Subject: Motorised camera for meeting rooms

Hello,

We fit out meeting rooms and lecture halls, and we want our own pan-tilt-zoom camera. Operators steer it by infrared remote or over a cable, and it stands on a shelf or screws to a tripod or bracket. We expect to sell 20,000 a year.

It has to carry the 20x camera block we already buy: a body 40 x 40 x 70 mm, a lens barrel 40 mm across and 20 mm long, 220 g, 12 V and 3 W. At full zoom its picture is only 3.3 degrees wide, so aim in steps of 0.01 degrees or finer. Pan at least 150 degrees each way, and tilt from 25 degrees down to 80 up.

Our shelves give 175 mm of width, 210 mm of depth without plugs, and 230 mm of height at any tilt. Please aim for 1.5 kg, for light tripods. Brackets have a 1/4-20 UNC screw standing 5.5 mm proud, and a 4.5 mm pin, 4 mm high, 14 mm in front of it.

At the back we need BNC, HDMI, USB 3.0 type B, RJ45, two 8-pin mini-DIN, a four-pole 3.81 mm terminal, 3.5 mm audio, a 5.5 x 2.1 mm power jack, a format selector and a power switch. A tug on a cable shouldn't reach its socket. The supply is 12 V, 15 W.

Rooms are at 5 to 35 °C and quiet, so no fan. People will grab the camera. Screwed down with its head level, it must survive a 100 N push on the head or an arm at lens height. Dealers should be able to change a motor with hand tools.

The factory cost should stay under 280 euros, including 120 for the camera block. You mould plastics and press sheet metal. The tooling budget covers only one mould with moving sides, and assembly is by hand with screwdrivers and small presses.

Regards,
Product purchasing

---

**What a hand and a long zoom ask for**

Two cases set the structure. The picture is 3.3° wide at full zoom, so any play or springiness shows. And a hand can push with 100 N, far more than a small motor holds. The motors will therefore be overrun, and each axis needs a solid stop. On an arm, 65 mm from the pan axis, the push gives 6.5 N m. On the rim in front of the lens, 62 mm from the tilt axis, it gives 6.2 N m.

**Two arms, with the tilt motor outside the head**

One arm would save width, but the head would hang about 50 mm out from a short pair of bearings. Two arms put a bearing on each side. A tilt motor inside the head would add weight there and more wires through the joint. I put it low in one arm, and the picture harness runs up the other.

The rear edge of the head swings 71.8 mm below the tilt axis. The axis stands 74 mm above the slot's floor, which leaves 2.2 mm. That puts the axis 134.5 mm above the desk.

**Aiming in hundredths of a degree**

A 1.8° stepper driven in 1/64 steps moves 0.028°, too coarse for direct drive. Gears would reduce that, but they bring noise and backlash. A toothed belt from 18 to 80 teeth reduces by 4.44, and 1.8 / 64 / 4.44 = 0.006°. Both axes use the same motor and pulleys.

At 0.15 A the motor gives about 0.045 N m, so the axis gets 0.045 x 4.44 = 0.20 N m. The camera block sits so that the head balances near its axis. The imbalance is estimated at 0.01 N m, still to be tested.

The large pulleys are acetal on steel shafts. Between 20 and 58 °C acetal grows about 0.05 mm more than steel across a 14 mm bore, and moulding scatter adds to that. A flat alone could then rock, so a knurled band on each shaft bites into the bore.

**Wires through both axes**

A slip ring would allow endless panning, but the brief asks for less than a turn. Hollow shafts with an 8 mm bore let one harness run from head to base at far lower cost. Flanged acetal bushes with rounded mouths line the pan shaft's lower end and the outer end of the harness's tilt shaft.

The pan stop is a tongue bent from the turning frame. It meets a steel post 62 mm from the axis with 6.5 / 0.062 = 105 N, and ends travel at ±171.6°. The tilt stop works at only 17.5 mm, so it takes 6.2 / 0.0175 = 354 N.

**The pan bearings under a push**

The pan shaft runs in two 6901 bearings with centres 9 mm apart. A 100 N push at lens height acts 102.5 mm above the upper one, which carries 100 x 102.5 / 9 + 100 = 1.24 kN. Its static rating is about 1.46 kN. A wide ring bearing would be stiffer, but costs more and takes the room of the pan belt. Both bearings sit in one turned aluminium housing, so their seats are cut in one chucking.

**Bent steel inside, thin skins outside**

The housing hangs from a chassis of 2 mm galvanised steel, and the yoke's load runs through a U-shaped frame of the same sheet. A die-cast fork would be stiff, but every casting would need machined faces. Flat 1.5 mm sheet would be lighter, but 2 mm is (2 / 1.5)³ = 2.4 times as stiff, and turned-up edges add more. That buys a steadier picture with mass that the brief doesn't allow.

The frame's two 25 mm bores are reamed in line after bending. They centre glass-filled PBT seats for the 6801 tilt bearings. In the head, a bent 3 mm aluminium cradle joins camera block, shells and shafts.

The skins are ABS, mostly 2 mm thick. The yoke is a band with open sides, closed by two identical drum caps, so one tool serves both arms. With a cap off, the tilt motor or harness lies open. Each cap has two screws at the drum and two hooks at its foot.

**Eleven fittings across the back**

In one row the sockets and switches take about 130 mm. With 4 mm between neighbours and a 2 mm wall at each end, that is 174 mm, nearly the whole permitted width. Two stacked boards give two rows in a panel 107 mm wide. Two slotted tabs behind the panel take cable ties, so a tug goes into the steel bottom plate.

The video module turns 4 W into heat. It has a finned sink above and a 30 x 24 mm gap pad to the bottom plate below. If all the heat went through the pad, 4 x 0.0065 / (3 x 0.00072) = 12 K would drop across it. Slots in the plate and the upper shell let air through without a fan.

**Making and buying**

At 20,000 a year, moulds and press tools pay for themselves. Covers, pulleys and seats are moulded, and every cover but one leaves a mould that simply opens. The front ring has a groove all round, so it gets the one tool with moving sides. Plate, panel, chassis, frame and cradle are stamped, and all but the plate are bent. Shafts and pan housing are turned. Motors, belts, bearings, sockets, video module and camera block are bought.

**Order of assembly**

1. Build the pan drive on the chassis and screw it into the base cover.
2. Fit the frame, feed the leads down the pan shaft, and screw on the yoke.
3. Build the open head, hang the tilt belt on it and lower it between the arms.
4. Slide on the tilt bearings in their seats, then fit the circlips, the tilt motor and the harness.
5. Close the head and fit the caps.
6. Plug the leads into the boards on the bottom plate, and close the base.

Each motor enters its belt's slack loop last, slides back to tighten it, and is screwed from its own side.

**Check against the brief**

- Pan: met, ±171.6°. Tilt: met, 32° down to 92° up.
- Aiming step: 0.006° as commanded, but not yet shown in the picture. One microstep adds only 0.045 x sin(90° / 64) x 4.44 = 0.005 N m at the axis. Friction in bearings and harness could swallow that, so it must be worked out before release. Smoothness at full zoom is to be tested.
- Width: met, 157 mm. Depth: met, 187.5 mm to the end of the BNC barrel. Height: met, about 207 mm at the worst tilt.
- Mass: missed, 1.69 kg against 1.5, chiefly for the stiff chassis and frame. Before release both must change to 3 mm aluminium, which is (3 / 2)³ / 3 = 1.1 times as stiff as their 2 mm steel at about half its 0.41 kg, with 1 mm more room made around them. That brings the camera to about 1.49 kg, so close that it must be weighed again. That room has to be worked out: the tilt pulley runs 0.8 mm from its arm and the tilt motor sits 0.8 mm from its cap, so the arms, the caps and the base's rim must all grow wider. The model still has both in 2 mm steel, without the extra room.
- Camera block: met for size; its body, 57 mm across the corners, fits the shells' 63 mm bore. The brief doesn't place its screw holes, so the cradle's four must be checked against its drawing.
- Infrared remote: a tinted window at the base's front lets it in, and a receiver stands about 5 mm behind it on the main board. The range is to be tested.
- Bracket: met. The thread is 7 mm deep, and a 5 mm hole takes the pin.
- Sockets: met. Cable tugs: met only for cables that are tied to the two tabs. Any other tug still reaches its socket, so the plate must offer ties for all nine.
- Supply: met by sum. The motors take 4 x 0.15² x 40 = 3.6 W, the camera block 3 W, the video module with its converter about 4.4 W and the logic about 0.4 W, together 11.4 W.
- 5 to 35 °C and quiet running: to be tested. There is no fan.
- 100 N push: the pan bearings hold at lens height by calculation. The clinched stop posts and the whole load path are to be tested.
- Motor change: met, through a drum cap or the bottom plate. Dealers have no press for the pulleys, so spare motors are sold with theirs pressed on. The stuck-on disc over a cap's screws has to be renewed, so a new one comes with each spare motor.
- One mould with moving sides: met. Hand assembly: screwdrivers and small presses aren't enough; the factory must add spanners for the nuts and pliers for the circlips.
- Cost: not costed; it must be summed against the 280 euros before release. Bent sheet, shared pulleys and motors, and one cap for both arms serve it.

Weak spots remain. The same push at the top of the level head puts 1.67 kN on a pan bearing, past its rating. The bearings' centres must move to 12 mm apart, for 100 x 141 / 12 + 100 = 1.28 kN, with room found below for the leads. A cap's foot turns 0.78 mm inside the base's rear lip, and a pull of about 6 N at its corner is estimated to close that gap, so the foot needs a hold nearer the corner. Changing the pan belt means taking the yoke off its shaft. The video module is soldered down, so it is replaced with its board.

design.py (build123d, millimetres) builds the pieces and their assembly, and ends with product, the parts list, where each made piece names the folder of its shop programs. Its other words: bodies: what moves as one, the first standing still; joins: how the copies of a body hold; joints: a tree, each at 0 in the pose drawn; stops: copies that meet at the end of a range; couples: gears, screws, belts and cables; cables: drawn only; order: each copy with the way it comes from, and how far; show: about six seconds of the product at work; yearly: how many are made in a year; spec: the ratings, loads, sizes and flows of such a product; tolerances: datums, sizes and fits that matter, by piece. Part 1 of 2:

FILE: design.py
"""Pan-tilt-zoom conference camera: a base with the boards and pan drive, a yoke with the tilt drive, and a head."""
import math
from functools import cache

from build123d import *

PAN = 7
WALL, SHEET, PLATE, THIN, PCB = 2, 2, 1.5, 1, 1.6  # mouldings, frame and chassis, bottom plate, rear panel, boards
UP, DOWN = (Align.CENTER, Align.CENTER, Align.MIN), (Align.CENTER, Align.CENTER, Align.MAX)
INWARD = (Align.CENTER, Align.MIN, Align.MIN)
CUT = Mode.SUBTRACT


def tan(angle):
    return math.tan(math.radians(angle))


def polar(r, angle):
    return r * math.cos(math.radians(angle)), r * math.sin(math.radians(angle))


def mirrored(*points):
    return [(side * x, y) for x, y in points for side in (1, -1)]


# Base cover
BASE_Z, TOP_Z = 3, 55
BASE_R, BEVEL_R, BEVEL_Z, RIM_R = 78.5, 76, 46, 72.5
GROOVE_R, LIP_R, LIP_Y = 71, 70, -42
LEDGE_R, LEDGE_Z = 64.5, 52.2
BOX_W, BOX_Y, FLARE, FLARE_Y = 112, -90, 3, -64
OPENING_W, OPENING_Z = 103, 50
WINDOW_W, WINDOW_Z = 24, 26  # infrared window at the front
PLATE_POSTS = mirrored(polar(68, 55), polar(68, -38))
CHASSIS_POSTS, GUSSET = mirrored(polar(68, 25), polar(68, -25), polar(68, 72)), (8, 1, 13)

# Bottom plate and rear panel
PLATE_Z = BASE_Z + PLATE
PLATE_INSET = WALL + 0.3
TAB_X, TAB_W, TAB_Y, TAB_SLOT, TAB_SLOT_Y = 38.5, 15, -98.5, (8, 5), -91.5
FEET = mirrored((56, 34), (44, -74))
VENTS, VENT = [(x, y) for x in range(-21, 22, 7) for y in (-65, 36)], (3, 18)
TRIPOD_D, TRIPOD_SHANK, TRIPOD_L, TRIPOD_PIN_D, TRIPOD_PIN_Y = 6.35, 8.7, 7, 5, 14  # 1/4-20 UNC with its locating hole
BOSS_D, BOSS_Z = 38, 0.3  # the boss round it reaches down between the feet and takes the screw's pull
PANEL_Y, PANEL_W, PANEL_Z, PANEL_FOOT = -88, 107, 52, 13
PANEL_SCREWS = mirrored((28, -80))
CLINCH_D, CLEAR_D, PILOT_D, PILOT_L = 4.2, 3.4, 2.2, 10  # holes for clinch nuts, M3 and 2.9 tapping screws

# Boards
STANDOFF, SPACER = 8, 18
MAIN_Z = BASE_Z + STANDOFF
MAIN_TOP = MAIN_Z + PCB
UPPER_Z = MAIN_TOP + SPACER
UPPER_TOP = UPPER_Z + PCB
MAIN_OUTLINE = [(-48, -86.5), (36, -86.5), (36, -66), (48, -66), (48, 32), (14, 71), (-14, 71), (-48, 32)]
LOOP_AT, LOOP_SLOT = (-5, 0), (26, 16)  # the leads from the pan shaft turn in this slot
UPPER_OUTLINE = [(-48, -86.5), (37, -86.5), (37, -46), (-48, -46)]
SPACERS = [(x, y) for x in (-42, 28) for y in (-66, -51)]
MAIN_SCREWS = mirrored((40, 28))
MODULE, MODULE_AT, GAP_PAD, SINK, FINS, FIN = (36, 30, 3), (-10, -39.5), (30, 24), (40, 38, 13.5), 8, 1.2
RECEIVER, RECEIVER_AT = (7.5, 4, 5.3), (0, 68)  # looks out through the infrared window
HEADERS = {"harness": (-20, -15), "pan motor": (24, 40), "tilt motor": (-24, 40), "pan sensor": (38, 14), "tilt sensor": (-40, 12),
           "link": (-41.7, -33), "switch": (41, -57), "upper link": (-27, -51)}

# Sockets: places along the panel, and heights of their axes over their boards
FACE_Y = PANEL_Y - 0.3
DIN_X, CODE_X, TERMINAL_X, AUDIO_X = (-39.5, -25.3), -13, 4.7, 30.5
BNC_X, HDMI_X, USB_X, LAN_X, DC_X = -39.5, -21, -6, 13, 29
DIN_AXIS, AUDIO_AXIS, BNC_AXIS, HDMI_AXIS, DC_AXIS = 6.5, 2.5, 7, 8.5, 6.5
DIN, CODE, TERMINAL, USB, LAN = (14, 13, 12.5), (10, 7, 10), (16.6, 9.2, 7), (12, 16, 12.9), (16, 21.3, 13.5)
HDMI, BNC_D = (5.6, 15), 12.7
ROCKER_AT, ROCKER_CUT = (40, 18.5), (7.5, 11)
# Their pegs and tabs in the boards: across, behind the face, hole, and a slot's length
DIN_PEGS, USB_PEGS = [(0, 4.7, 1.8), (-5.5, 5.5, 1.8), (5.5, 5.5, 1.8)], [(-6, 7, 2.3), (6, 7, 2.3)]
UPPER_PEGS = {DIN_X[0]: DIN_PEGS, DIN_X[1]: DIN_PEGS, AUDIO_X: [(0, 5.5, 1.7), (0, 12.5, 1.7)]}
HDMI_TABS = [(x, y, 0.9, 2.7) for x, y in ((3.25, 12.25), (3.25, 21.75), (-3.25, 9.65), (-3.25, 18.65))]
MAIN_PEGS = {BNC_X: [(-5.1, 8.9, 2), (5.1, 8.9, 2)], HDMI_X: [(1.5, 8.5, 1.7), (-2, 21.75, 1.7), *HDMI_TABS], USB_X: USB_PEGS,
             LAN_X: [(-5.7, 10.9, 3.25), (5.7, 10.9, 3.25), (-7.75, 13.95, 1.6), (7.75, 13.95, 1.6)], DC_X: [(0, 9, 1.6), (0, 15, 1.6), (4.7, 12, 1.6)]}

# Yoke
AXIS_Z, SEAM_Z, SKIRT_Z = 134.5, 138, 53.2
CONE_R, CONE_LEAN = 69, 7  # radius at the base's top
BAND_LEAN, BAND_Z, BAND_SLOPE, BAND_BLEND, BAND_BOW = 14, 57, 39, 30, 62
SLOT_X, SLOT_Z, SLOT_R, SLOT_LEAN, SLOT_SWEEP = 41, 60.5, 10, 1.5, 750  # the floor is dished to clear the head
SLOT_WALL = 1.5  # leaves room for the tilt belt
DRUM_R, DRUM_X, NOTCH_R = 29.8, 64.5, 27.3
MITRE_LAND, REST_AT = 0.25, (22, 76)  # the drum caps meet the band in mitres and rest on the frame
HOOK_Y, HOOK_BACK, HOOK_ROOT, HOOK_H, HOOK_RISE = 34, 44, 56.5, 4, 15  # two hooks hold each cap's foot to the frame
HOOK_CATCH, HOOK_LEAD, HOOK_GAP, NIP = 1, (1, 1.5), 0.3, 0.04  # hooks and pins nip the frame from opposite sides and spring the skin
RIB_Z, RIB_T, RIB_EDGE = 55.5, 1.1, [(62.8, 17), (52, 33), (47.5, 50)]  # stiffens the cap's foot and clears the tilt motor
DISC_R, DISC_T = 26, 0.5
TILT_PLANE = Plane((0, 0, AXIS_Z), x_dir=(0, 1, 0), z_dir=(1, 0, 0))

# Head, about the tilt axis
REAR_Y, FRONT_Y, REAR_R, MID_R, FRONT_R = -64, 55, 33.5, 36.6, 36.3
SHOULDER_X, SHOULDER_TAPER, HEAD_DRAFT = 39.5, 2, 0.7
RING_R, RING_Y, FACETS, FACET_LEAN = 38.5, 62, 12, 6
SLOTS = [(-39, 35.3), (-46, 34.9), (-53, 34.4), (-59.5, 33.9)]  # place along the barrel, radius there
SLOT_W, SLOT_ARCS = 1.4, [(-44, -22.5), (-13.5, 13.5), (22.5, 44)]
SEAM, LIP, NECK_R, RING_GROOVE, LENS_R = 0.3, 1.5, 30, 2.6, 20
RING_KEY, CRUSH = (3, 1.5), 0.15  # key and crush ribs on the front ring's neck
HEAD_SCREWS, HEAD_SCREW_Z = mirrored((26, -45), (26, 39)), 8
CRADLE_SCREWS, BLOCK_SCREWS = mirrored((9, -30), (9, 30)), mirrored((13, -18), (13, 12))
BLOCK_W, BLOCK_Y, LENS_Y = 40, (-44, 26), 46  # the zoom block balances the head about its axis
CRADLE_X, CRADLE_Z, CRADLE_T, CRADLE_FLOOR, CRADLE_ARM, BOSS_FLOOR = 35, -24, 3, (38, 76), 24, 2.5
CRADLE_TOP, CRADLE_PILOT = CRADLE_Z + CRADLE_T, 4

# Shafts, tilt bearings 6801 and pan bearings 6901
BEARING_D, BEARING_OD, BEARING_W, SHOULDER_D = 12, 21, 5, 18.5
PAN_OD, PAN_W, PAN_SHOULDER, PAN_TIGHT = 24, 6, 20.5, -0.01
TIGHT, SLIDING, JOURNAL_D = -0.02, 0.03, BEARING_D - 0.02  # pressed and floating seats; the journals slip into their rings
BORE_D, COLLAR_D, HUB_D, FLAT = 8, 19, 14, 6.2
BUSH_D, BUSH_GRIP, BUSH_L, BUSH_FLANGE, BELL_R = 9.6, 0.09, 4, (14, 1.5), 2.5  # lines a bore where its mouth turns round the leads
SPIGOT, RELIEF, THREAD_END, RELIEF_D = 1.8, 3.3, 8, 10.5  # thread M12 x 1
GROOVE_W, GROOVE_D = 1.1, {12: 11.5, 14: 13.4}  # circlips DIN 471
HUB_L, THREAD_LEAD, BREAK, SHIM = 4.5, 0.7, 0.3, 1
KNURL_PITCH, KNURL_W, KNURL_GAP = 0.5, 3, 0.5  # straight knurl DIN 82 beside the collar: its crests, 14.25 across, bite into the large pulley; drawn plain
PAN_SHAFT, STUB, CABLE_STUB = (2, 7, 15), (6.2, 10.8, BEARING_W), (3, 5.5, BEARING_W)  # lengths of collar, shank and journal
HOUSING_D, HOUSING_L, HOUSING_PILOT, HOUSING_TAP, WAVE_H = 39, 13, 25.9, 7.5, 1
HOUSING_SCREWS = [polar(16.8, a) for a in (30, 150, 270)]
SEAT_R, SEAT_T, SEAT_PAD, SEAT_L, SEAT_HUB, SEAT_LEAD, SEAT_CLEAR = 21, 3, 4, 7, 25, 0.4, 3.6
SEAT_SCREWS, CAP_SCREWS = ([polar(17.5, a), polar(17.5, a + 180)] for a in (45, 0))

# Turning frame and pan chassis
FRAME_X, FRAME_Z, FRAME_W, FORK_W = 50, 44, 52, 15
DRIVEN_R, PASSAGE_Z = 23.5, (51, 83)  # a new belt slips over the driven arm's top; the harness passes through the other arm
FRAME_FLANGE, CHASSIS_FLANGE = (76, 31, 9), (92, 38, 8)  # length, distance from the axis, height
LUG_Y, LUG_Z = HOOK_Y + 2, (49.2, 52.7)  # a lug on each edge of an arm takes a hook of the drum cap
HOOK_Z = LUG_Z[1] - HOOK_CATCH - HOOK_LEAD[1]
YOKE_SCREWS = mirrored((32, -19), (32, 19))
CHASSIS_Z = FRAME_Z - sum(PAN_SHAFT[:2]) - SHEET
CHASSIS_TOP = CHASSIS_Z + SHEET
POSTS = [(PLATE_POSTS, PLATE_Z), (CHASSIS_POSTS, CHASSIS_TOP)]
FLOORS = [CRADLE_X + sum(stub[:2]) - FRAME_X for stub in (STUB, CABLE_STUB)]  # the tilt bearings' inner faces, from the frame's outside

# Flags, home sensors and stops
PAN_FLAG_R, PAN_FLAG_W, PAN_FLAG_Z = 62, 14, 37.5
TILT_FLAG_R, TILT_FLAG_W, TILT_FLAG_ROOT, TILT_FLAG_X = 17.5, 8, 41, 45.8
SENSOR, SENSOR_BASE, SENSOR_GAP, SENSOR_EAR, SENSOR_PIP, SENSOR_SCREW = (9, 5, 6), 1.5, 5, (4.5, -5.2), 2, 2.5
PAN_END = 180 - math.degrees(math.asin((PAN_FLAG_W + CLINCH_D) / 2 / PAN_FLAG_R))
TILT_RANGE = [-32, 92]
STOP_SIDE = (TILT_FLAG_W + CLINCH_D) / 2
TILT_STOPS = [tuple(Vector(side * STOP_SIDE, TILT_FLAG_R).rotate(Axis.Z, -end))[:2] for side, end in zip((-1, 1), TILT_RANGE)]
# Each sensor stays dark from there up to a stop, so each axis always seeks home the same way
PAN_SENSOR = Rot(0, 0, 10) * Pos(PAN_FLAG_R, 0) * Rot(0, 0, 180)
TILT_SENSOR = Rot(0, 0, 3) * Pos(TILT_FLAG_R, 0) * Rot(180, 0, 0)

# Belt drives with round teeth of 2 mm pitch
PITCH, LARGE_TEETH, SMALL_TEETH, PAN_BELT, TILT_BELT = 2, 80, 18, 100, 122
LAND, BELT_W, FACE = 0.254, 4, 6  # pitch line to pulley, belt width, pulley width
LARGE_R, SMALL_R = (n * PITCH / math.tau for n in (LARGE_TEETH, SMALL_TEETH))
MOTOR_D, MOTOR_L, MOTOR_EAR, MOTOR_FLANGE, MOTOR_PILOT, MOTOR_SHAFT, MOTOR_FLAT = 36, 12, 22, 3, 16, 5, 2
PINION_Z, BELT_Z = 1.7, 5.1  # from the motor's face
TENSION, PAN_SLACK, TILT_SLACK = 2, 4, 11  # play in the motors' ears; each motor enters its belt so much nearer the large pulley
WASHER, TIE_Z = 0.5, 5


def belt_run(teeth):
    """Centre distance of a belt, and the angle of its straight runs in radians."""
    centres = teeth * PITCH / 4
    for _ in range(20):
        a = math.asin((LARGE_R - SMALL_R) / centres)
        centres = (teeth * PITCH - LARGE_R * (math.pi + 2 * a) - SMALL_R * (math.pi - 2 * a)) / 2 / math.cos(a)
    return centres, a


PAN_C, TILT_C = belt_run(PAN_BELT)[0], belt_run(TILT_BELT)[0]


def pin(d, tip, root, draft=0.5):
    """A drafted boss or core pin along z, d across at its tip."""
    wide = d / 2 + abs(root - tip) * tan(draft)
    return Solid.make_cone(d / 2, wide, abs(root - tip), Plane((0, 0, tip), z_dir=(0, 0, root - tip)))


def keyed(d, flat):
    """A circle with one flat toward +y."""
    with BuildSketch() as shape:
        Circle(d / 2)
        split(bisect_by=Plane.XZ.offset(-flat))
    return shape.sketch


def punch(*holes):
    """Round holes, each kind given by its places and diameter."""
    with BuildSketch() as rounds:
        for places, d in holes:
            with Locations(places):
                Circle(d / 2)
    return rounds.sketch


def bent(points, t, width, plane):
    """A strip along its middle line in that plane, with square bends of one thickness inner radius."""
    start, *corners, end = map(Vector, points)
    with BuildPart() as strip:
        with BuildSketch(plane):
            with BuildLine():
                for corner, after in zip(corners, [*corners[1:], end]):
                    leg = Line(start, corner + (start - corner).normalized() * 1.5 * t)
                    start = corner + (after - corner).normalized() * 1.5 * t
                    TangentArc(leg @ 1, start, tangent=leg % 1)
                Line(start, end)
            trace(line_width=t)
        extrude(amount=width / 2, both=True)
    return strip.part


# ---------------------------------------------------------------- base
def base_drum(inset, top):
    with BuildPart() as drum:
        with BuildSketch(Plane.XZ):
            Polygon((0, BASE_Z), (BASE_R - inset, BASE_Z), (BEVEL_R - inset, BEVEL_Z - inset / 4),
                    (RIM_R - inset * 1.1, TOP_Z), (0, TOP_Z), align=None)
            split(bisect_by=Plane.XZ.offset(-top))
        revolve()
    return drum.part


def box_plan(z, inset):
    """The rear extension, whose sides flare into the drum."""
    x, y = BOX_W / 2 + (TOP_Z - z) * tan(1.5) - inset, BOX_Y - (TOP_Z - z) * tan(0.6) + inset
    with BuildSketch() as plan:
        with BuildLine():
            Polyline((0, y), (x, y), (x, FLARE_Y))
            TangentArc((x, FLARE_Y), (x + FLARE, LIP_Y), tangent=(0, 1))
            Line((x + FLARE, LIP_Y), (0, LIP_Y))
            mirror(about=Plane.YZ)
        make_face()
    return plan.sketch


def base_box(inset):
    with BuildPart() as box:
        for z in (BASE_Z, TOP_Z - inset):
            with BuildSketch(Plane.XY.offset(z)):
                add(box_plan(z, inset))
        loft(ruled=True)
        if inset:
            with Locations((0, 0, LEDGE_Z - inset)):
                Cylinder(GROOVE_R + inset, 10, align=UP, mode=CUT)
        else:
            fillet(box.edges().group_by(Axis.Z)[-1].sort_by(Axis.Y)[0], 0.6)
    return box.part


def notch(width, top, start, length):
    """An opening in the cover's wall, drafted toward its lower edge."""
    with BuildPart() as opening:
        with BuildSketch(Plane.XZ.offset(-start)):
            Polygon((-width / 2, top), (-width / 2 - top * tan(1), 0), (width / 2 + top * tan(1), 0), (width / 2, top), align=None)
        extrude(amount=-length)
    return opening.part


def post_cores():
    return [Pos(*p) * pin(3.2, z + PILOT_L, TOP_Z) for places, z in POSTS for p in places]


def make_base_cover():
    with BuildPart() as cover:
        add([base_drum(0, TOP_Z + 1), base_box(0)])
        add([base_drum(WALL, LEDGE_Z - WALL), base_box(WALL)], mode=CUT)
        with BuildSketch(Plane.XY.offset(LEDGE_Z)):  # well for the yoke's foot, closer at the rear
            Circle(GROOVE_R)
            split(bisect_by=Plane.XZ.offset(-LIP_Y), keep=Keep.BOTTOM)
            Circle(LIP_R)
        extrude(amount=5, mode=CUT)
        Cylinder(LEDGE_R, TOP_Z, align=UP, mode=CUT)
        add([notch(OPENING_W, OPENING_Z, BOX_Y - 5, 10), notch(WINDOW_W, WINDOW_Z, BASE_R - 10, 15)], mode=CUT)
        for places, z in POSTS:
            with Locations(places):
                add(pin(6, z, LEDGE_Z - WALL))
                add(pin(PILOT_D, z + PILOT_L, z), mode=CUT)
        with BuildPart():  # gussets tie the posts to the wall
            with BuildSketch(Plane.XY.offset(LEDGE_Z - WALL - GUSSET[2])):
                with Locations([Pos(x, y) * Rot(0, 0, math.degrees(math.atan2(y, x))) * Pos(2, 0) for x, y in PLATE_POSTS + CHASSIS_POSTS]):
                    Rectangle(*GUSSET[:2], align=(Align.MIN, Align.CENTER))
            extrude(amount=GUSSET[2], taper=-0.6)
            add(base_drum(WALL / 2, TOP_Z + 1), mode=Mode.INTERSECT)
        add(post_cores(), mode=CUT)
    return cover.part


def make_window():
    with BuildPart() as window:
        add(base_drum(0, TOP_Z + 1))
        add(notch(WINDOW_W - 0.2, WINDOW_Z - 0.1, BASE_R - 10, 15), mode=Mode.INTERSECT)
        with BuildPart():  # flange behind the cover's wall
            with Locations((0, BASE_R - 10, PLATE_Z + 0.2)):
                Box(WINDOW_W + 8, 15, WINDOW_Z, align=INWARD)
            add(base_drum(WALL, TOP_Z + 1), mode=Mode.INTERSECT)
        add(base_drum(WALL + 1.2, TOP_Z + 1), mode=CUT)
        Cylinder(BASE_R - WALL - 0.1, PLATE_Z + 0.2, align=UP, mode=CUT)
    return window.part


def plate_blank():
    with BuildPart() as plate:
        with BuildSketch(Plane.XY.offset(BASE_Z)) as flat:
            Circle(BASE_R - PLATE_INSET)
            with Locations((0, PANEL_Y)):
                Rectangle(BOX_W - WALL, -PANEL_Y / 2, align=(Align.CENTER, Align.MIN))
            with Locations(mirrored((TAB_X, TAB_Y))):
                Rectangle(TAB_W, 20, align=(Align.CENTER, Align.MIN))
            fillet(flat.vertices().filter_by_position(Axis.Y, TAB_Y, TAB_Y + 1), 2.5)
            fillet(flat.vertices().filter_by_position(Axis.Y, PANEL_Y, PANEL_Y + 1), 1.5)
            with Locations(mirrored((TAB_X, TAB_SLOT_Y))):
                RectangleRounded(*TAB_SLOT, 1, mode=CUT)
            with Locations(VENTS):
                SlotOverall(VENT[1], VENT[0], rotation=90, mode=CUT)
            add(punch((PLATE_POSTS + PANEL_SCREWS, CLEAR_D), (SPACERS + MAIN_SCREWS, CLINCH_D)), mode=CUT)
        extrude(amount=PLATE)
    return plate.part


def make_bottom_plate():
    with BuildPart() as plate:
        add(plate_blank())
        add(pin(BOSS_D, BOSS_Z, BASE_Z, 45))
        add(pin(BOSS_D, BOSS_Z + PLATE, PLATE_Z, 45), mode=CUT)
        extrude(punch(([(0, 0)], TRIPOD_SHANK), ([(0, TRIPOD_PIN_Y)], TRIPOD_PIN_D)), amount=PLATE_Z, mode=CUT)
    return plate.part


def hdmi_outline(grow):
    """HDMI type A on its side."""
    w, h = HDMI[0] / 2 + grow, HDMI[1] / 2 + grow
    return [(w, -h), (w, h), (-0.8, h), (-w, h - 2.2), (-w, 2.2 - h), (-0.8, -h)]


def panel_windows():
    """The rear panel's openings, in x and z."""
    with BuildSketch() as windows:
        for x, z, (w, _, h) in [*((x, UPPER_TOP, DIN) for x in DIN_X), (CODE_X, UPPER_TOP, CODE), (TERMINAL_X, UPPER_TOP, TERMINAL),
                                (USB_X, MAIN_TOP, USB), (LAN_X, MAIN_TOP, LAN)]:
            with Locations((x, z + h / 2)):
                Rectangle(w + 0.6, h + 0.6)
        with Locations((HDMI_X, MAIN_TOP + HDMI_AXIS)):
            Polygon(*hdmi_outline(0.3), align=None)
        with Locations(ROCKER_AT):
            Rectangle(*ROCKER_CUT)
        for x, z, d in ((AUDIO_X, UPPER_TOP + AUDIO_AXIS, 6), (BNC_X, MAIN_TOP + BNC_AXIS, BNC_D + 0.6), (DC_X, MAIN_TOP + DC_AXIS, 8)):
            with Locations((x, z)):
                Circle(d / 2)
    return windows.sketch


def make_rear_panel():
    y, z = PANEL_Y + THIN / 2, PLATE_Z + THIN / 2
    with BuildPart() as panel:
        add(bent([(y, PANEL_Z), (y, z), (PANEL_Y + PANEL_FOOT, z)], THIN, PANEL_W, Plane.YZ))
        with BuildSketch(Plane.XZ.offset(-PANEL_Y)):
            add(panel_windows())
        extrude(amount=-THIN, mode=CUT)
        with Locations(PANEL_SCREWS):
            Hole(CLINCH_D / 2)
    return panel.part


def board(outline, holes, pegs):
    with BuildPart() as laminate:
        with BuildSketch() as flat:
            Polygon(*outline, align=None)
            fillet(flat.vertices(), 1)
            with Locations(holes):
                Circle(1.6, mode=CUT)
            for x, socket in pegs.items():
                for across, behind, d, *long in socket:
                    with Locations((x + across, FACE_Y + behind)):
                        SlotOverall(*long, d, rotation=90, mode=CUT) if long else Circle(d / 2, mode=CUT)
        extrude(amount=PCB)
    return laminate.part


def make_main_board():
    with BuildPart() as main:
        add(board(MAIN_OUTLINE, SPACERS + MAIN_SCREWS, MAIN_PEGS))
        with BuildSketch():
            with Locations(LOOP_AT):
                SlotOverall(*LOOP_SLOT)
        extrude(amount=PCB, mode=CUT)
    return main.part


def make_interface_board():
    return board(UPPER_OUTLINE, SPACERS, UPPER_PEGS)


def make_heat_sink():
    with BuildPart() as sink:
        with BuildSketch(Plane.YZ):
            Rectangle(SINK[1], 2, align=(Align.CENTER, Align.MIN))
            with GridLocations((SINK[1] - FIN) / (FINS - 1), 0, FINS, 1):
                Rectangle(FIN, SINK[2], align=(Align.CENTER, Align.MIN))
        extrude(amount=SINK[0] / 2, both=True)
    return sink.part

# ---------------------------------------------------------------- drives
def motor_holes(slack):
    """For a motor at the origin, which comes in at +y and slides back to tighten its belt; the small holes are tapped."""
    with BuildSketch() as holes:
        with Locations((0, (slack - TENSION / 2) / 2)):
            SlotCenterToCenter(slack + TENSION / 2, MOTOR_PILOT + 0.2, rotation=90)
        add(punch((mirrored((MOTOR_EAR, 0)), 3)))
    return holes.sketch

def flange(length, distance, height):
    """A sheet that lies on z = 0, turned up along its rear edge."""
    y, z = SHEET / 2 - distance, SHEET / 2
    return bent([(0, z), (y, z), (y, height)], SHEET, length, Plane.YZ)


def make_pan_chassis():
    (x, y), (front_x, front_y), ear = CHASSIS_POSTS[0], CHASSIS_POSTS[4], 5.8
    rear = 2 * SHEET + 1 - CHASSIS_FLANGE[1]
    right = [(x + ear, rear - 1), (x + ear, y + ear), (x - 18, y + ear), (front_x + ear, front_y - 10), (front_x + ear, front_y + ear)]
    with BuildPart() as chassis:
        with BuildSketch() as flat:
            Polygon(*right, *[(-a, b) for a, b in right[::-1]], align=None)
            fillet(flat.vertices(), ear)
        extrude(amount=SHEET)
        add(flange(*CHASSIS_FLANGE))
        with BuildSketch():
            with Locations((0, PAN_C)):
                add(motor_holes(PAN_SLACK), rotation=180)
            add(punch(([(0, 0)], HOUSING_PILOT + 0.1), (CHASSIS_POSTS + HOUSING_SCREWS, CLEAR_D), ([(PAN_FLAG_R, 0)], CLINCH_D), (PAN_SENSOR, SENSOR_PIP + 0.1),
                      (PAN_SENSOR * Pos(SENSOR_EAR), SENSOR_SCREW), (YOKE_SCREWS, 17)))  # the large holes pass a screwdriver to the yoke
        extrude(amount=SHEET, mode=CUT)
    return chassis.part


def make_pan_housing():
    with BuildPart() as housing:
        Cylinder(HOUSING_D / 2, HOUSING_L, align=DOWN)
        chamfer(housing.edges().group_by(Axis.Z)[-1], BREAK)
        Cylinder(HOUSING_PILOT / 2, SHEET, align=UP)  # centres it in the chassis
        Hole(PAN_SHOULDER / 2)
        with Locations((0, 0, SHEET)):
            Hole((PAN_OD + PAN_TIGHT) / 2, PAN_W)
        with Locations((0, 0, -HOUSING_L)):
            Cylinder((PAN_OD + SLIDING) / 2, PAN_W + WAVE_H, align=UP, mode=CUT)
        rims = housing.edges().group_by(Axis.Z)
        chamfer(rims[0] + rims[-1], BREAK)
        with Locations(HOUSING_SCREWS):
            CounterBoreHole(1.25, 1.5, HOUSING_TAP)
    return housing.part


def shaft_end(collar, shank, journal):
    return collar + shank + journal + GROOVE_W + 1


def shaft(collar, shank, journal, pulley=False, bush=False):
    """A hollow shaft: its collar bears on a sheet at z = 0, and a nut clamps it from below."""
    step, end = collar + shank, shaft_end(collar, shank, journal)
    with BuildPart() as body:
        for d, start, stop in ((BEARING_D, -THREAD_END, -RELIEF), (RELIEF_D, -RELIEF, 0), (HUB_D, -SPIGOT, step),
                               (COLLAR_D, 0, collar), (JOURNAL_D, step, end)):
            with Locations((0, 0, start)):
                Cylinder(d / 2, stop - start, align=UP)
        Hole(BORE_D / 2)
        if bush:
            with Locations((0, 0, end)):
                Hole(BUSH_D / 2, BUSH_L + 0.2)
        chamfer(body.edges().group_by(Axis.Z)[0], THREAD_LEAD)
        chamfer(body.edges().group_by(Axis.Z)[-1], BREAK)
        for d, z in [(BEARING_D, step + journal)] + pulley * [(HUB_D, collar + HUB_L)]:
            with BuildSketch(Plane.XY.offset(z)):
                Circle(d)
                Circle(GROOVE_D[d] / 2, mode=CUT)
            extrude(amount=GROOVE_W, mode=CUT)
        for z, length in [(-SPIGOT, SPIGOT)] + pulley * [(collar, shank)]:  # flats key the sheet and the pulley
            with Locations((0, FLAT, z)):
                Box(HUB_D, 2, length, align=INWARD, mode=CUT)
    return body.part


def make_pan_shaft():
    return shaft(*PAN_SHAFT, pulley=True, bush=True)


def make_stub_shaft():
    return shaft(*STUB, pulley=True)


def make_cable_stub():  # ends far enough from the drum cap for the harness to turn at a radius of 10
    return shaft(*CABLE_STUB, bush=True)


def make_cable_bush():
    with BuildPart() as bush:
        Cylinder((BUSH_D + BUSH_GRIP) / 2, BUSH_L, align=DOWN)
        chamfer(bush.edges().group_by(Axis.Z)[0], BREAK)
        Cylinder(BUSH_FLANGE[0] / 2, BUSH_FLANGE[1], align=UP)
        Hole(BORE_D / 2)
        fillet(bush.edges().group_by(Axis.Z)[-1].sort_by(SortBy.RADIUS)[0], BELL_R)
    return bush.part


def pulley_outline(teeth):
    r = teeth * PITCH / math.tau - LAND
    with BuildSketch() as groove:
        Polygon((0.3, 0.65), (-0.75, 0.56), (-0.75, -0.56), (0.3, -0.65), align=None)
        fillet(groove.vertices().sort_by(Axis.X)[:2], 0.5)
    with BuildSketch() as outline:
        Circle(r)
        with PolarLocations(r, teeth):
            add(groove.sketch, mode=CUT)
    return outline.sketch


def make_large_pulley():
    with BuildPart() as pulley:
        extrude(pulley_outline(LARGE_TEETH), amount=FACE)
        Cylinder(LARGE_R + 1, 1, align=UP)
        add(pin(2 * LARGE_R - 5.6, WALL, FACE, 1), mode=CUT)
        add(pin(HUB_D + 4, HUB_L, WALL, 1))
        extrude(keyed(HUB_D - 0.08, FLAT - 0.04), amount=FACE, mode=CUT)
    return pulley.part


def make_motor_pulley():
    with BuildPart() as pulley:
        extrude(pulley_outline(SMALL_TEETH), amount=FACE - 0.2)
        Cylinder(SMALL_R + 1, 1, align=UP)
        extrude(keyed(MOTOR_SHAFT - 0.08, MOTOR_FLAT - 0.04), amount=FACE, mode=CUT)
    return pulley.part


def mesh(teeth, turn):
    """With the large pulley turned so far: a tooth's place along the belt, and the small pulley's angle."""
    centres, a = belt_run(teeth)
    s = LARGE_R * (math.pi / 2 - a - math.radians(turn))
    return s, math.degrees(math.pi / 2 - a - (s - centres * math.cos(a)) / SMALL_R)


# ---------------------------------------------------------------- yoke
def frame_arm(driven, bore):
    """Half of the frame. The driven arm carries the motor; the other the tilt stops, the home sensor and the pan flag."""
    r, x, z = DRIVEN_R if driven else FRAME_W / 2, FRAME_X - SHEET / 2, FRAME_Z + SHEET / 2
    with BuildPart() as arm:
        add(bent([(0, z), (x, z), (x, AXIS_Z + FRAME_W)], SHEET, 2 * LUG_Y, Plane.XZ))
        with BuildSketch(TILT_PLANE) as outline:
            under, over = (h - AXIS_Z for h in LUG_Z)
            lug = [(FRAME_W / 2, under), (LUG_Y, under), (LUG_Y, over), (FRAME_W / 2, over)]
            side = [(FRAME_W / 2, FRAME_Z - AXIS_Z), *lug, (FRAME_W / 2, -40), (r, 0)]
            Polygon(*side, *[(-y, h) for y, h in side[::-1]], align=None)
            fillet(outline.vertices().filter_by_position(Axis.Y, under - 1, over + 1), SHEET / 2)
            Circle(r)
            with Locations((0, FRAME_W / 2)):  # the stub drops in here
                SlotCenterToCenter(FRAME_W, FORK_W, rotation=90, mode=CUT)
            fillet(outline.vertices().group_by(Axis.Y)[-1], 2)
            add(punch((SEAT_SCREWS, 3), ([(0, 0)], bore)), mode=CUT)
            if driven:
                with Locations((0, -TILT_C)):
                    add(motor_holes(TILT_SLACK), mode=CUT)
            else:
                add(punch((TILT_STOPS, CLINCH_D), (TILT_SENSOR.position, SENSOR_PIP + 0.1),
                          ((TILT_SENSOR * Pos(SENSOR_EAR)).position, SENSOR_SCREW)), mode=CUT)
        extrude(amount=FRAME_X, mode=Mode.INTERSECT)
        if not driven:  # the flag is lanced from the harness's passage, and is the pan stop too
            low, high = PASSAGE_Z
            with Locations((x, 0, low)):
                Box(2 * SHEET, PAN_FLAG_W + 2.5 * SHEET, high - low, align=UP, mode=CUT)
            knee = low + 1.5 * SHEET
            add(bent([(x, low - 1), (x, knee), (PAN_FLAG_R, knee), (PAN_FLAG_R, PAN_FLAG_Z)], SHEET, PAN_FLAG_W, Plane.XZ))
    return arm.part


def make_turning_frame(bore=SEAT_HUB):  # both arms' bores are reamed in line after bending
    with BuildPart() as frame:
        for driven, turn in ((True, 0), (False, 180)):
            add([frame_arm(driven, bore), Pos(0, 0, FRAME_Z) * flange(*FRAME_FLANGE)], rotation=(0, 0, turn))
        with BuildSketch(Plane.XY.offset(FRAME_Z)):
            add(keyed(HUB_D + 0.1, FLAT + 0.05), rotation=180)
            add(punch((YOKE_SCREWS, CLEAR_D)))
        extrude(amount=SHEET, mode=CUT)
    return frame.part


def band_y(z):
    return DRUM_R + (SEAM_Z - z) * tan(BAND_LEAN)


def cone_r(z):
    return CONE_R - (z - TOP_Z) * tan(CONE_LEAN)


def yoke_cone(inset, top, foot=SKIRT_Z):
    return Solid.make_cone(cone_r(foot) - inset, cone_r(top) - inset, top - foot, Plane.XY.offset(foot))


@cache
def yoke_body(inset):
    """A cone with a slot for the head; round the slot a flat band runs down each arm and bows out along the foot."""
    low, high = 10, SEAM_Z + 10
    side = lambda z: band_y(z) - inset * math.hypot(1, tan(BAND_LEAN))
    with BuildPart() as body:
        for x in range(-72, 73, 24):
            foot = lambda z: CONE_R - x * x / 2 / BAND_BOW - (z - BAND_Z + inset * math.hypot(1, tan(BAND_SLOPE))) / tan(BAND_SLOPE)
            knee = (foot(0) - side(0)) / (1 / tan(BAND_SLOPE) - tan(BAND_LEAN))
            with BuildSketch(Plane.YZ.offset(x)) as section:
                right = [(foot(low), low), (side(knee), knee), (side(high), high)]
                Polygon(*right, *[(-y, z) for y, z in right[::-1]], align=None)
                fillet(section.vertices().group_by(Axis.Y)[1], BAND_BLEND + inset)
        loft()
        add(yoke_cone(inset, SEAM_Z + inset), mode=Mode.INTERSECT)
        with BuildSketch(Plane.XZ, mode=Mode.PRIVATE) as slot:
            x0, x1 = (SLOT_X + inset * SLOT_WALL / WALL + (z - SEAM_Z) * tan(SLOT_LEAN) for z in (SLOT_Z - inset, high))
            Polygon((-x0, SLOT_Z - inset), (x0, SLOT_Z - inset), (x1, high), (-x1, high), align=None)
            fillet(slot.vertices().group_by(Axis.Y)[0], SLOT_R + inset)
        sweep_axis = Axis((0, 0, SLOT_Z + SLOT_SWEEP), (1, 0, 0))
        revolve(slot.sketch.rotate(sweep_axis, -8), sweep_axis, 16, mode=CUT)
    return body.part


def yoke_notch():
    """The arms' open tops, under the drums."""
    with BuildPart() as opening:
        with BuildSketch(TILT_PLANE):
            Circle(NOTCH_R)
            Polygon((-NOTCH_R, 0), (NOTCH_R, 0), (NOTCH_R + 1, DRUM_R), (-NOTCH_R - 1, DRUM_R), align=None)
        extrude(amount=CONE_R, both=True)
    return opening.part


def arm_opening(gap):
    """An arm's open side, whose mitres follow the band's edges."""
    with BuildPart() as opening:
        for z in (SKIRT_Z - 1, 80, 110, SEAM_Z + 1):  # they run straight on through the foot
            with BuildSketch(Plane.XY.offset(z)):
                ends = [(cone_r(z) - inset, band_y(z) - inset - MITRE_LAND) for inset in (WALL + 1, -1)]
                half = [*((math.sqrt(r * r - y * y) + gap, y) for r, y in ends), (CONE_R + 5, ends[1][1])]
                Polygon(*[(x, -y) for x, y in half], *half[::-1], align=None)
        loft()
    return opening.part


def make_yoke():
    with BuildPart() as yoke:
        add(yoke_body(0))
        add(yoke_body(WALL), mode=CUT)
        add([yoke_notch(), arm_opening(0), Rot(0, 0, 180) * arm_opening(0)], mode=CUT)
        with Locations(YOKE_SCREWS):
            add(pin(6, FRAME_Z + SHEET, SLOT_Z - 0.3))
            add(pin(PILOT_D, SLOT_Z - WALL, FRAME_Z + SHEET), mode=CUT)
    return yoke.part


on_cap = TILT_PLANE.to_local_coords


def cap_seat():
    """What the arm takes out of a drum cap."""
    return on_cap(yoke_cone(-SEAM, SEAM_Z + SEAM) - arm_opening(SEAM))


def cap_counterbore():
    return pin(4.8, FRAME_X + SEAT_L + WALL, DRUM_X)


def hook_edge():
    """A hook's lower edge in x and z, from root to tip. The catch lies below the skin's foot, so the mould needs no slide."""
    catch, top = FRAME_X - SHEET + NIP, LUG_Z[1]
    return [(HOOK_ROOT, SKIRT_Z), (catch, top + HOOK_GAP), (catch, top - HOOK_CATCH), (catch - HOOK_LEAD[0], HOOK_Z)]


def cap_foot():
    """A rib along the inside of a cap's foot, and two hooks that reach over the frame's lugs and drop behind them."""
    reach, top = CONE_R - HOOK_BACK, SKIRT_Z + HOOK_H
    with BuildPart() as foot:
        with BuildSketch(Plane.YZ.offset(HOOK_BACK)):
            with Locations(mirrored((HOOK_Y, 0))):
                Rectangle(RIB_T, 2 * AXIS_Z)
        extrude(amount=reach, taper=-0.5)
        with BuildSketch(Plane.XZ):
            Polygon((CONE_R, SKIRT_Z), (CONE_R, top + reach * tan(HOOK_RISE)), (HOOK_BACK, top), (HOOK_BACK, HOOK_Z + 0.2), *hook_edge()[::-1], align=None)
        extrude(amount=CONE_R, both=True, mode=Mode.INTERSECT)
        with BuildPart():
            with BuildSketch(Plane.YZ.offset(HOOK_BACK)):
                with Locations((0, RIB_Z)):
                    Rectangle(2 * CONE_R, RIB_T)
            extrude(amount=reach, taper=-0.5)
            with BuildSketch():
                half = [*RIB_EDGE, (CONE_R, RIB_EDGE[-1][1])]
                Polygon(*[(x, -y) for x, y in half], *half[::-1], align=None)
            extrude(amount=AXIS_Z, mode=Mode.INTERSECT)
        add(yoke_cone(WALL / 2, SEAM_Z, HOOK_Z - 1), mode=Mode.INTERSECT)
    return foot.part


def make_drum_cap():
    """The drum, with the outer skin of the arm under it."""
    with BuildPart() as cap:
        add(pin(2 * DRUM_R - 0.5, DRUM_X, SLOT_X, 0.6))
        fillet(cap.edges().group_by(Axis.Z)[-1], 0.6)
        add(cap_seat(), mode=CUT)
        add(on_cap(yoke_cone(0, SEAM_Z) & arm_opening(SEAM)))
        add([pin(2 * (DRUM_R - WALL) - 0.5, DRUM_X - WALL, SLOT_X, 0.6), on_cap(yoke_cone(WALL, SEAM_Z))], mode=CUT)
        with BuildPart():  # two pins rest on the frame
            with Locations(mirrored((REST_AT[0], REST_AT[1] - AXIS_Z))):
                add(pin(2.2, FRAME_X - NIP, DRUM_X))
            add(on_cap(yoke_cone(WALL / 2, SEAM_Z)), mode=Mode.INTERSECT)
        add(on_cap(cap_foot()))
        with Locations(CAP_SCREWS):
            add(pin(7.6, FRAME_X + SEAT_L, DRUM_X - 1))
            add(cap_counterbore(), mode=CUT)
            Hole(1.25)
        with Locations((0, 0, DRUM_X)):
            Hole(DISC_R + 0.2, DISC_T)
    return cap.part


def make_trim_disc():  # covers the cap's screws
    with BuildPart() as disc:
        Cylinder(DISC_R, DISC_T, align=DOWN)
    return disc.part


def bearing_seat(floor, *features):
    """A flange that lies on the frame at z = 0, centred in its bore; the bearing is pressed in past a lead-in, down to that floor."""
    mouth = floor + BEARING_W
    with BuildPart() as seat:
        Cylinder(SEAT_R, SEAT_T, align=UP)
        add(features)
        chamfer(seat.edges().group_by(Axis.Z)[0], BREAK)
        for places, d, top, hole in ((CAP_SCREWS, 5, SEAT_L, 1.7), (SEAT_SCREWS, 6.4, SEAT_PAD, SEAT_CLEAR)):
            with Locations(places):
                add(pin(d, top, SEAT_T, 1))
                Hole(hole / 2)
        Hole(SHOULDER_D / 2)
        with BuildSketch(Plane.XZ):
            r, lead = (BEARING_OD + TIGHT) / 2, SEAT_LEAD * tan(30)
            Polygon((0, floor), (r, floor), (r, mouth - SEAT_LEAD), (r + lead, mouth), (r + lead + 0.1, SEAT_L + 1), (0, SEAT_L + 1), align=None)
        revolve(mode=CUT)
    return seat.part


def make_bearing_seat():  # the hub stands outside the frame, clear of the pulley; a spigot locates it
    return bearing_seat(FLOORS[0], pin(SEAT_HUB, SEAT_L, SEAT_T, 1), pin(SEAT_HUB - 0.15, -SHEET, 0))


def make_cable_seat():  # the hub reaches in through the frame, which locates it
    return bearing_seat(FLOORS[1], pin(SEAT_HUB - 0.25, FLOORS[1] - 1.5, 0))


# ---------------------------------------------------------------- head
def cradle_outline():
    """The cradle's floor, its cross arms and the tilt flag, from above."""
    with BuildSketch() as floor:
        RectangleRounded(*CRADLE_FLOOR, 3)
        Rectangle(2 * TILT_FLAG_ROOT, CRADLE_ARM)
        Rectangle(2 * TILT_FLAG_X, TILT_FLAG_W)
        for places, d in ((CRADLE_SCREWS, 3), (BLOCK_SCREWS, 2.4), ([(0, 0)], CRADLE_PILOT)):
            with Locations(places):
                Circle(d / 2, mode=CUT)
    return floor.sketch


def make_cradle():
    x, z = CRADLE_X - CRADLE_T / 2, CRADLE_Z + CRADLE_T / 2
    with BuildPart() as cradle:
        add(bent([(-TILT_FLAG_X, TILT_FLAG_R), (-x, TILT_FLAG_R), (-x, z), (x, z), (x, CRADLE_ARM / 2)], CRADLE_T, CRADLE_FLOOR[1], Plane.XZ))
        extrude(cradle_outline(), amount=-CRADLE_Z, both=True, mode=Mode.INTERSECT)
        with BuildSketch(Plane.YZ):
            add(keyed(HUB_D + 0.1, FLAT + 0.05))
        extrude(amount=CRADLE_X, both=True, mode=CUT)
    return cradle.part


@cache
def head_half(inset):
    """The upper half of barrel and shoulders, with drafted end faces."""
    with BuildPart() as half:
        with BuildSketch():
            with BuildLine():
                arc = ThreePointArc((REAR_R - inset, REAR_Y), (MID_R - inset, 0), (FRONT_R - inset, FRONT_Y))
                Polyline(arc @ 1, (0, FRONT_Y), (0, REAR_Y), arc @ 0)
            make_face()
        revolve(axis=Axis.Y)
        with Locations(Plane.YZ, Plane.ZY):
            add(pin(2 * (DRUM_R - inset) - 0.2, SHOULDER_X + 1, 10, SHOULDER_TAPER))
        with BuildSketch():
            with Locations((0, (FRONT_Y + REAR_Y) / 2)):
                Rectangle(2 * (SHOULDER_X - inset), FRONT_Y - REAR_Y - 2 * inset - 0.2)
        extrude(amount=RING_R, taper=HEAD_DRAFT, mode=Mode.INTERSECT)
    return half.part


def head_openings():
    """For the stub shafts and the front ring."""
    return [Solid.make_cylinder(DRUM_R - 7, 2 * SHOULDER_X + 2, Plane.YZ.offset(-SHOULDER_X - 1)),
            Solid.make_cylinder(NECK_R + 0.1, 10, Plane.XZ.offset(-FRONT_Y - 5))]


def rebate(inset):
    return head_half(inset) & Solid.make_box(200, 200, LIP, Plane((-100, -100, 0)))


def vent_slots():
    with BuildPart() as slots:
        with BuildSketch(Plane.XY.offset(15)):
            for y, r in SLOTS:
                for arc in SLOT_ARCS:
                    x0, x1 = (polar(r, a)[1] for a in arc)
                    with Locations(((x0 + x1) / 2, y)):
                        SlotOverall(x1 - x0, SLOT_W - 0.4)
        extrude(amount=25, taper=-0.6)
    return slots.part


def make_upper_shell():
    with BuildPart() as shell:
        add(head_half(0))
        add([head_half(WALL), rebate(0.95), *head_openings(), vent_slots()], mode=CUT)
        split(bisect_by=Plane.XY.offset(SEAM))
        with BuildPart():  # screw bosses
            with Locations(HEAD_SCREWS):
                add(pin(4.6, HEAD_SCREW_Z, MID_R))
            add(head_half(WALL / 2), mode=Mode.INTERSECT)
        with Locations(HEAD_SCREWS):
            add(pin(1.65, HEAD_SCREW_Z + PILOT_L, HEAD_SCREW_Z), mode=CUT)
    return shell.part


def shell_counterbores():
    return [*(Pos(*p) * pin(4.8, HEAD_SCREW_Z - WALL, -RING_R) for p in HEAD_SCREWS),
            *(Pos(*p) * pin(7.4, CRADLE_Z - BOSS_FLOOR, -RING_R) for p in CRADLE_SCREWS)]


def lower_half(inset):
    return head_half(inset).mirror(Plane.XY)


def ring_keyway():
    return Pos(0, FRONT_Y, -NECK_R) * Box(RING_KEY[0] + 0.1, 10, 2 * RING_KEY[1] + 0.4)


def make_lower_shell():
    with BuildPart() as shell:
        add([lower_half(0), rebate(1.05)])
        add([lower_half(WALL), head_half(WALL), *head_openings(), ring_keyway()], mode=CUT)
        for places, d, z, hole in ((HEAD_SCREWS, 7.4, HEAD_SCREW_Z, 2.5), (CRADLE_SCREWS, 10.2, CRADLE_Z, CLEAR_D)):
            with BuildPart():
                with Locations(places):
                    add(pin(d, z, -MID_R))
                add(head_half(WALL / 2) + lower_half(WALL / 2), mode=Mode.INTERSECT)
            with Locations(places):
                Hole(hole / 2)
        add(shell_counterbores(), mode=CUT)
    return shell.part

def make_front_ring():
    """Along z, from the shells' front face. A funnel leads back to the lens."""
    depth, back, throat = RING_Y - FRONT_Y, -RING_GROOVE - WALL, LENS_Y - FRONT_Y - 0.5
    with BuildPart() as ring:
        with BuildSketch(Plane.XZ):
            Polygon((LENS_R + 0.5, throat), (LENS_R + 0.5, throat - 0.8), (LENS_R + 2.6, throat - 0.8), (NECK_R - 1.7, back), (NECK_R + 3, back),
                    (NECK_R + 3, -RING_GROOVE), (NECK_R, -RING_GROOVE), (NECK_R, 0), (RING_R - 0.5, 0), (RING_R, 0.5), (RING_R - 0.2, depth),
                    (RING_R - WALL, depth), (RING_R - WALL - 0.3, WALL), (NECK_R - WALL + 0.1, WALL), (NECK_R - WALL, -WALL), align=None)
        revolve()
        with BuildSketch():  # a key, and ribs that the shells' screws crush
            with Locations((0, NECK_R)):
                Rectangle(RING_KEY[0], 2 * RING_KEY[1])
            with PolarLocations(NECK_R + CRUSH - 1, 4, 45):
                Circle(1)
        extrude(amount=-RING_GROOVE)
        with BuildSketch(Plane.XY.offset(throat - 1)):  # shallow facets round the rim
            RegularPolygon(RING_R + 1.1, FACETS, major_radius=False, rotation=180 / FACETS)
        extrude(amount=depth - throat + 2, taper=FACET_LEAN, mode=Mode.INTERSECT)
    return ring.part


# ---------------------------------------------------------------- bought parts
def make_belt(teeth, turn):
    centres, a = belt_run(teeth)
    run, wrap = centres * math.cos(a), SMALL_R * (math.pi - 2 * a)

    def point(s, h):
        """So far clockwise round the loop, and h outside the pitch line."""
        s %= teeth * PITCH
        if s < run:
            return Vector(LARGE_R + h, -s).rotate(Axis.Z, 90 - math.degrees(a))
        if s < run + wrap:
            return Vector(centres, 0) + polar(SMALL_R + h, 90 - math.degrees(a + (s - run) / SMALL_R))
        if s < 2 * run + wrap:
            return Vector(LARGE_R + h, 2 * run + wrap - s).rotate(Axis.Z, math.degrees(a) - 90)
        return Vector(polar(LARGE_R + h, math.degrees(a - (s - 2 * run - wrap) / LARGE_R) - 90))

    tooth = [(-0.68, 0), (-0.48, 0.47), (-0.22, 0.7), (0.22, 0.7), (0.48, 0.47), (0.68, 0)]
    first, back = mesh(teeth, turn)[0], 0.38
    with BuildPart() as belt:
        with BuildSketch():
            with BuildLine():
                ends = [point(s, back) for s in (0, run, run + wrap, 2 * run + wrap)]
                Line(*ends[:2])
                ThreePointArc(ends[1], (centres + SMALL_R + back, 0), ends[2])
                Line(*ends[2:])
                ThreePointArc(ends[3], (-LARGE_R - back, 0), ends[0])
            make_face()
            Polygon(*[point(first + k * PITCH + u, -LAND - h) for k in range(teeth) for u, h in tooth][::-1], align=None, mode=CUT)
        extrude(amount=BELT_W / 2, both=True)
    return belt.part


def make_motor():
    with BuildPart() as motor:
        Cylinder(MOTOR_D / 2, MOTOR_L, align=DOWN)
        with BuildSketch():
            RectangleRounded(9, 2 * MOTOR_EAR + 8, 3)
            with Locations((0, MOTOR_EAR), (0, -MOTOR_EAR)):
                SlotCenterToCenter(TENSION, CLEAR_D, mode=CUT)
        extrude(amount=-MOTOR_FLANGE)
        Cylinder(MOTOR_PILOT / 2, 1.2, align=UP)
        Hole(MOTOR_SHAFT / 2 + 0.05, MOTOR_L - 2)
    return motor.part


def make_motor_shaft():
    with BuildPart() as spindle:
        with Locations((0, 0, PINION_Z)):
            Cylinder(MOTOR_SHAFT / 2, MOTOR_L - 0.4, align=DOWN)
        extrude(keyed(MOTOR_SHAFT, MOTOR_FLAT), amount=PINION_Z + FACE + 1)
    return spindle.part


def ring(inner, outer, height, z=0):
    with BuildPart() as tube:
        with Locations((0, 0, z)):
            Cylinder(outer / 2, height, align=UP)
        Hole(inner / 2)
    return tube.part


def make_circlip(d, back, lug):
    r, gap, wide, hole = GROOVE_D[d] / 2, 3.3, 3.4, 1.7
    across = (gap + wide) / 2
    with BuildPart() as clip:
        with BuildSketch() as flat:
            with Locations((0, 0.2 * back)):
                Circle(r + 0.8 * back)
            with Locations(mirrored((across, -0.6 * r))):
                Rectangle(wide, r + lug, align=(Align.CENTER, Align.MAX))
            Circle(r + lug, mode=Mode.INTERSECT)
            Circle(r, mode=CUT)
            Rectangle(gap, r + 2 * lug, align=(Align.CENTER, Align.MAX), mode=CUT)
            fillet(flat.vertices(), 0.15 * back)
            with Locations(mirrored((across, -math.sqrt((r + lug - hole) ** 2 - across ** 2)))):
                Circle(hole / 2, mode=CUT)
        extrude(amount=1)
    return clip.part


def make_wave_washer():  # at its working height; 1.8 when free
    t, wave = 0.25, (WAVE_H - 0.25) / 2
    rims = [Edge.make_spline([(*polar(r, a), wave + polar(wave, 3 * a)[0]) for a in range(0, 360, 10)], periodic=True) for r in (9.8, 11.8)]
    with BuildPart() as washer:
        extrude(Face.make_surface_from_curves(*rims), amount=t, dir=(0, 0, 1))
    return washer.part


def make_screw(d, length, head, height, point=0.4):
    with BuildPart() as screw:
        Cylinder(head / 2, height, align=UP)
        fillet(screw.edges().group_by(Axis.Z)[-1], height / 2)
        Cylinder(d / 2, length, align=DOWN)
        chamfer(screw.edges().group_by(Axis.Z)[0], point)
        with Locations((0, 0, height)):
            Box(d, d / 4, height * 0.6, align=DOWN, mode=CUT)
            Box(d / 4, d, height * 0.6, align=DOWN, mode=CUT)
    return screw.part


def make_nut(d, flats, height):
    with BuildPart() as nut:
        Cylinder(flats * 0.58, height, align=UP)
        chamfer(nut.edges().filter_by(GeomType.CIRCLE), flats * 0.06)
        with BuildSketch():
            RegularPolygon(flats / 2, 6, major_radius=False)
            Circle(d / 2, mode=CUT)
        extrude(amount=height, mode=Mode.INTERSECT)
    return nut.part


def make_tripod_nut():
    with BuildPart() as nut:
        Cylinder(TRIPOD_SHANK / 2, PLATE, align=UP)
        with Locations((0, 0, PLATE)):
            Cylinder(6, TRIPOD_L - 0.5, align=UP)
        Cylinder(TRIPOD_D / 2, TRIPOD_L, align=UP, mode=CUT)
    return nut.part


def make_spacer():
    with BuildPart() as spacer:
        add(make_nut(3, 5.5, SPACER))
        with Locations((0, 0, -6)):
            Cylinder(1.5, SPACER, align=UP)
    return spacer.part


def make_sensor():
    with BuildPart() as sensor:
        Box(*SENSOR, align=UP)
        with Locations((0, 0, SENSOR_BASE)):
            Box(SENSOR_GAP, *SENSOR[1:], align=UP, mode=CUT)
        with BuildSketch():
            with Locations((SENSOR_EAR[0], SENSOR_EAR[1] / 2)):
                SlotCenterToCenter(-SENSOR_EAR[1], 4.6, rotation=90)
            with Locations(SENSOR_EAR):
                Circle(SENSOR_SCREW / 2 + 0.1, mode=CUT)
        extrude(amount=SENSOR_BASE)
        Cylinder(SENSOR_PIP / 2, 1.2, align=DOWN)
    return sensor.part


def make_tie_mount():  # the leads run along x; mount and tie as one piece
    with BuildPart() as mount:
        Box(12.5, 12.5, 2, align=UP)
        with BuildSketch(Plane.YZ):
            with Locations((0, TIE_Z)):
                Circle(3.5)
                Circle(2.5, mode=CUT)
        extrude(amount=1.25, both=True)
    return mount.part


def make_zoom_block():
    with BuildPart() as block:
        with Locations((0, BLOCK_Y[0], 0)):
            Box(BLOCK_W, BLOCK_Y[1] - BLOCK_Y[0], BLOCK_W, align=(Align.CENTER, Align.MIN, Align.CENTER))
        chamfer(block.edges().filter_by(Axis.Y), 3)
        with BuildSketch(Plane.XZ.offset(-BLOCK_Y[1])):
            Circle(LENS_R - 0.1)
        extrude(amount=BLOCK_Y[1] - LENS_Y)
        with Locations(Plane.XZ.offset(-LENS_Y)):
            Cylinder(LENS_R - 2, 3, align=UP, mode=CUT)
        with Locations([(x, y, CRADLE_TOP) for x, y in BLOCK_SCREWS]):
            Cylinder(2.5, 2, align=UP)
            Cylinder(1, 4, align=UP, mode=CUT)
    return block.part


def make_lens():
    apex, back = (0, LENS_Y - 0.5), LENS_Y - 3
    with BuildPart() as lens:
        with BuildSketch():
            with BuildLine():
                rim = Polyline(apex, (0, back), (LENS_R - 2, back), (LENS_R - 2, back + 0.5))
                TangentArc(apex, rim @ 1, tangent=(1, 0))
            make_face()
        revolve(axis=Axis.Y)
    return lens.part


def mouth(z, y=0):
    """A sketch plane on a socket's face; sockets stand on z = 0 and open toward -y."""
    return Plane((0, y, z), x_dir=(1, 0, 0), z_dir=(0, -1, 0))


def make_din_shell():  # mini-DIN 8
    with BuildPart() as shell:
        Box(*DIN, align=INWARD)
        with Locations(mouth(DIN_AXIS)):
            Hole(4.8, 9)
    return shell.part


def make_din_insert():  # mini-DIN 8 socket, from outside: pins 8 7 6 over 5 4 3 over 2 1, with 4 beside 3
    with BuildPart() as insert:
        with BuildSketch(mouth(DIN_AXIS, 0.2)):
            Circle(4.3)
            with Locations(mirrored((2.1, 2), (2.6, 0), (1.1, -2)) + [(0, 2.2), (0.5, 0)]):
                Circle(0.5, mode=CUT)
            with PolarLocations(4.3, 3, 90):
                Rectangle(1.4, 1.4, mode=CUT)
        extrude(amount=-8.8)
        with Locations(mouth(DIN_AXIS, 9)):
            Cylinder(4.8, 1, align=UP)
    return insert.part


def make_code_switch():
    with BuildPart() as switch:
        Box(*CODE, align=INWARD)
        with Locations(mouth(CODE[2] / 2)):
            Hole(2.05, 4)
            with PolarLocations(3.6, 16):
                Box(1.2, 0.3, 0.3, mode=CUT)
    return switch.part


def make_code_rotor():
    with BuildPart() as rotor:
        with Locations(mouth(CODE[2] / 2)):
            Cylinder(2, 3.95, align=DOWN)
        with BuildSketch(mouth(CODE[2] / 2)):
            Rectangle(0.6, 2.8, rotation=20)
            with PolarLocations(0.8, 1, 110):
                RegularPolygon(0.9, 3)
        extrude(amount=-1, mode=CUT)
    return rotor.part


def make_terminal():  # pitch 3.81
    with BuildPart() as header:
        Box(*TERMINAL, align=INWARD)
        with BuildSketch(mouth(TERMINAL[2] / 2)):
            with GridLocations(3.81, 0, 4, 1):
                Polygon((-1.6, -2.6), (1.6, -2.6), (1.6, 1.4), (0.8, 1.4), (0, 2.8), (-0.8, 1.4), (-1.6, 1.4), align=None)
                Rectangle(0.8, 0.8, mode=CUT)
        extrude(amount=-7, mode=CUT)
    return header.part


def make_audio_jack():  # 3.5 mm stereo
    with BuildPart() as jack:
        with Locations((0, 2, 0)):
            Box(6, 14.5, 2 * AUDIO_AXIS, align=INWARD)
        with Locations(mouth(AUDIO_AXIS, -0.5)):
            Cylinder(2.45, 3, align=DOWN)
            Hole(1.8, 14.5)
    return jack.part
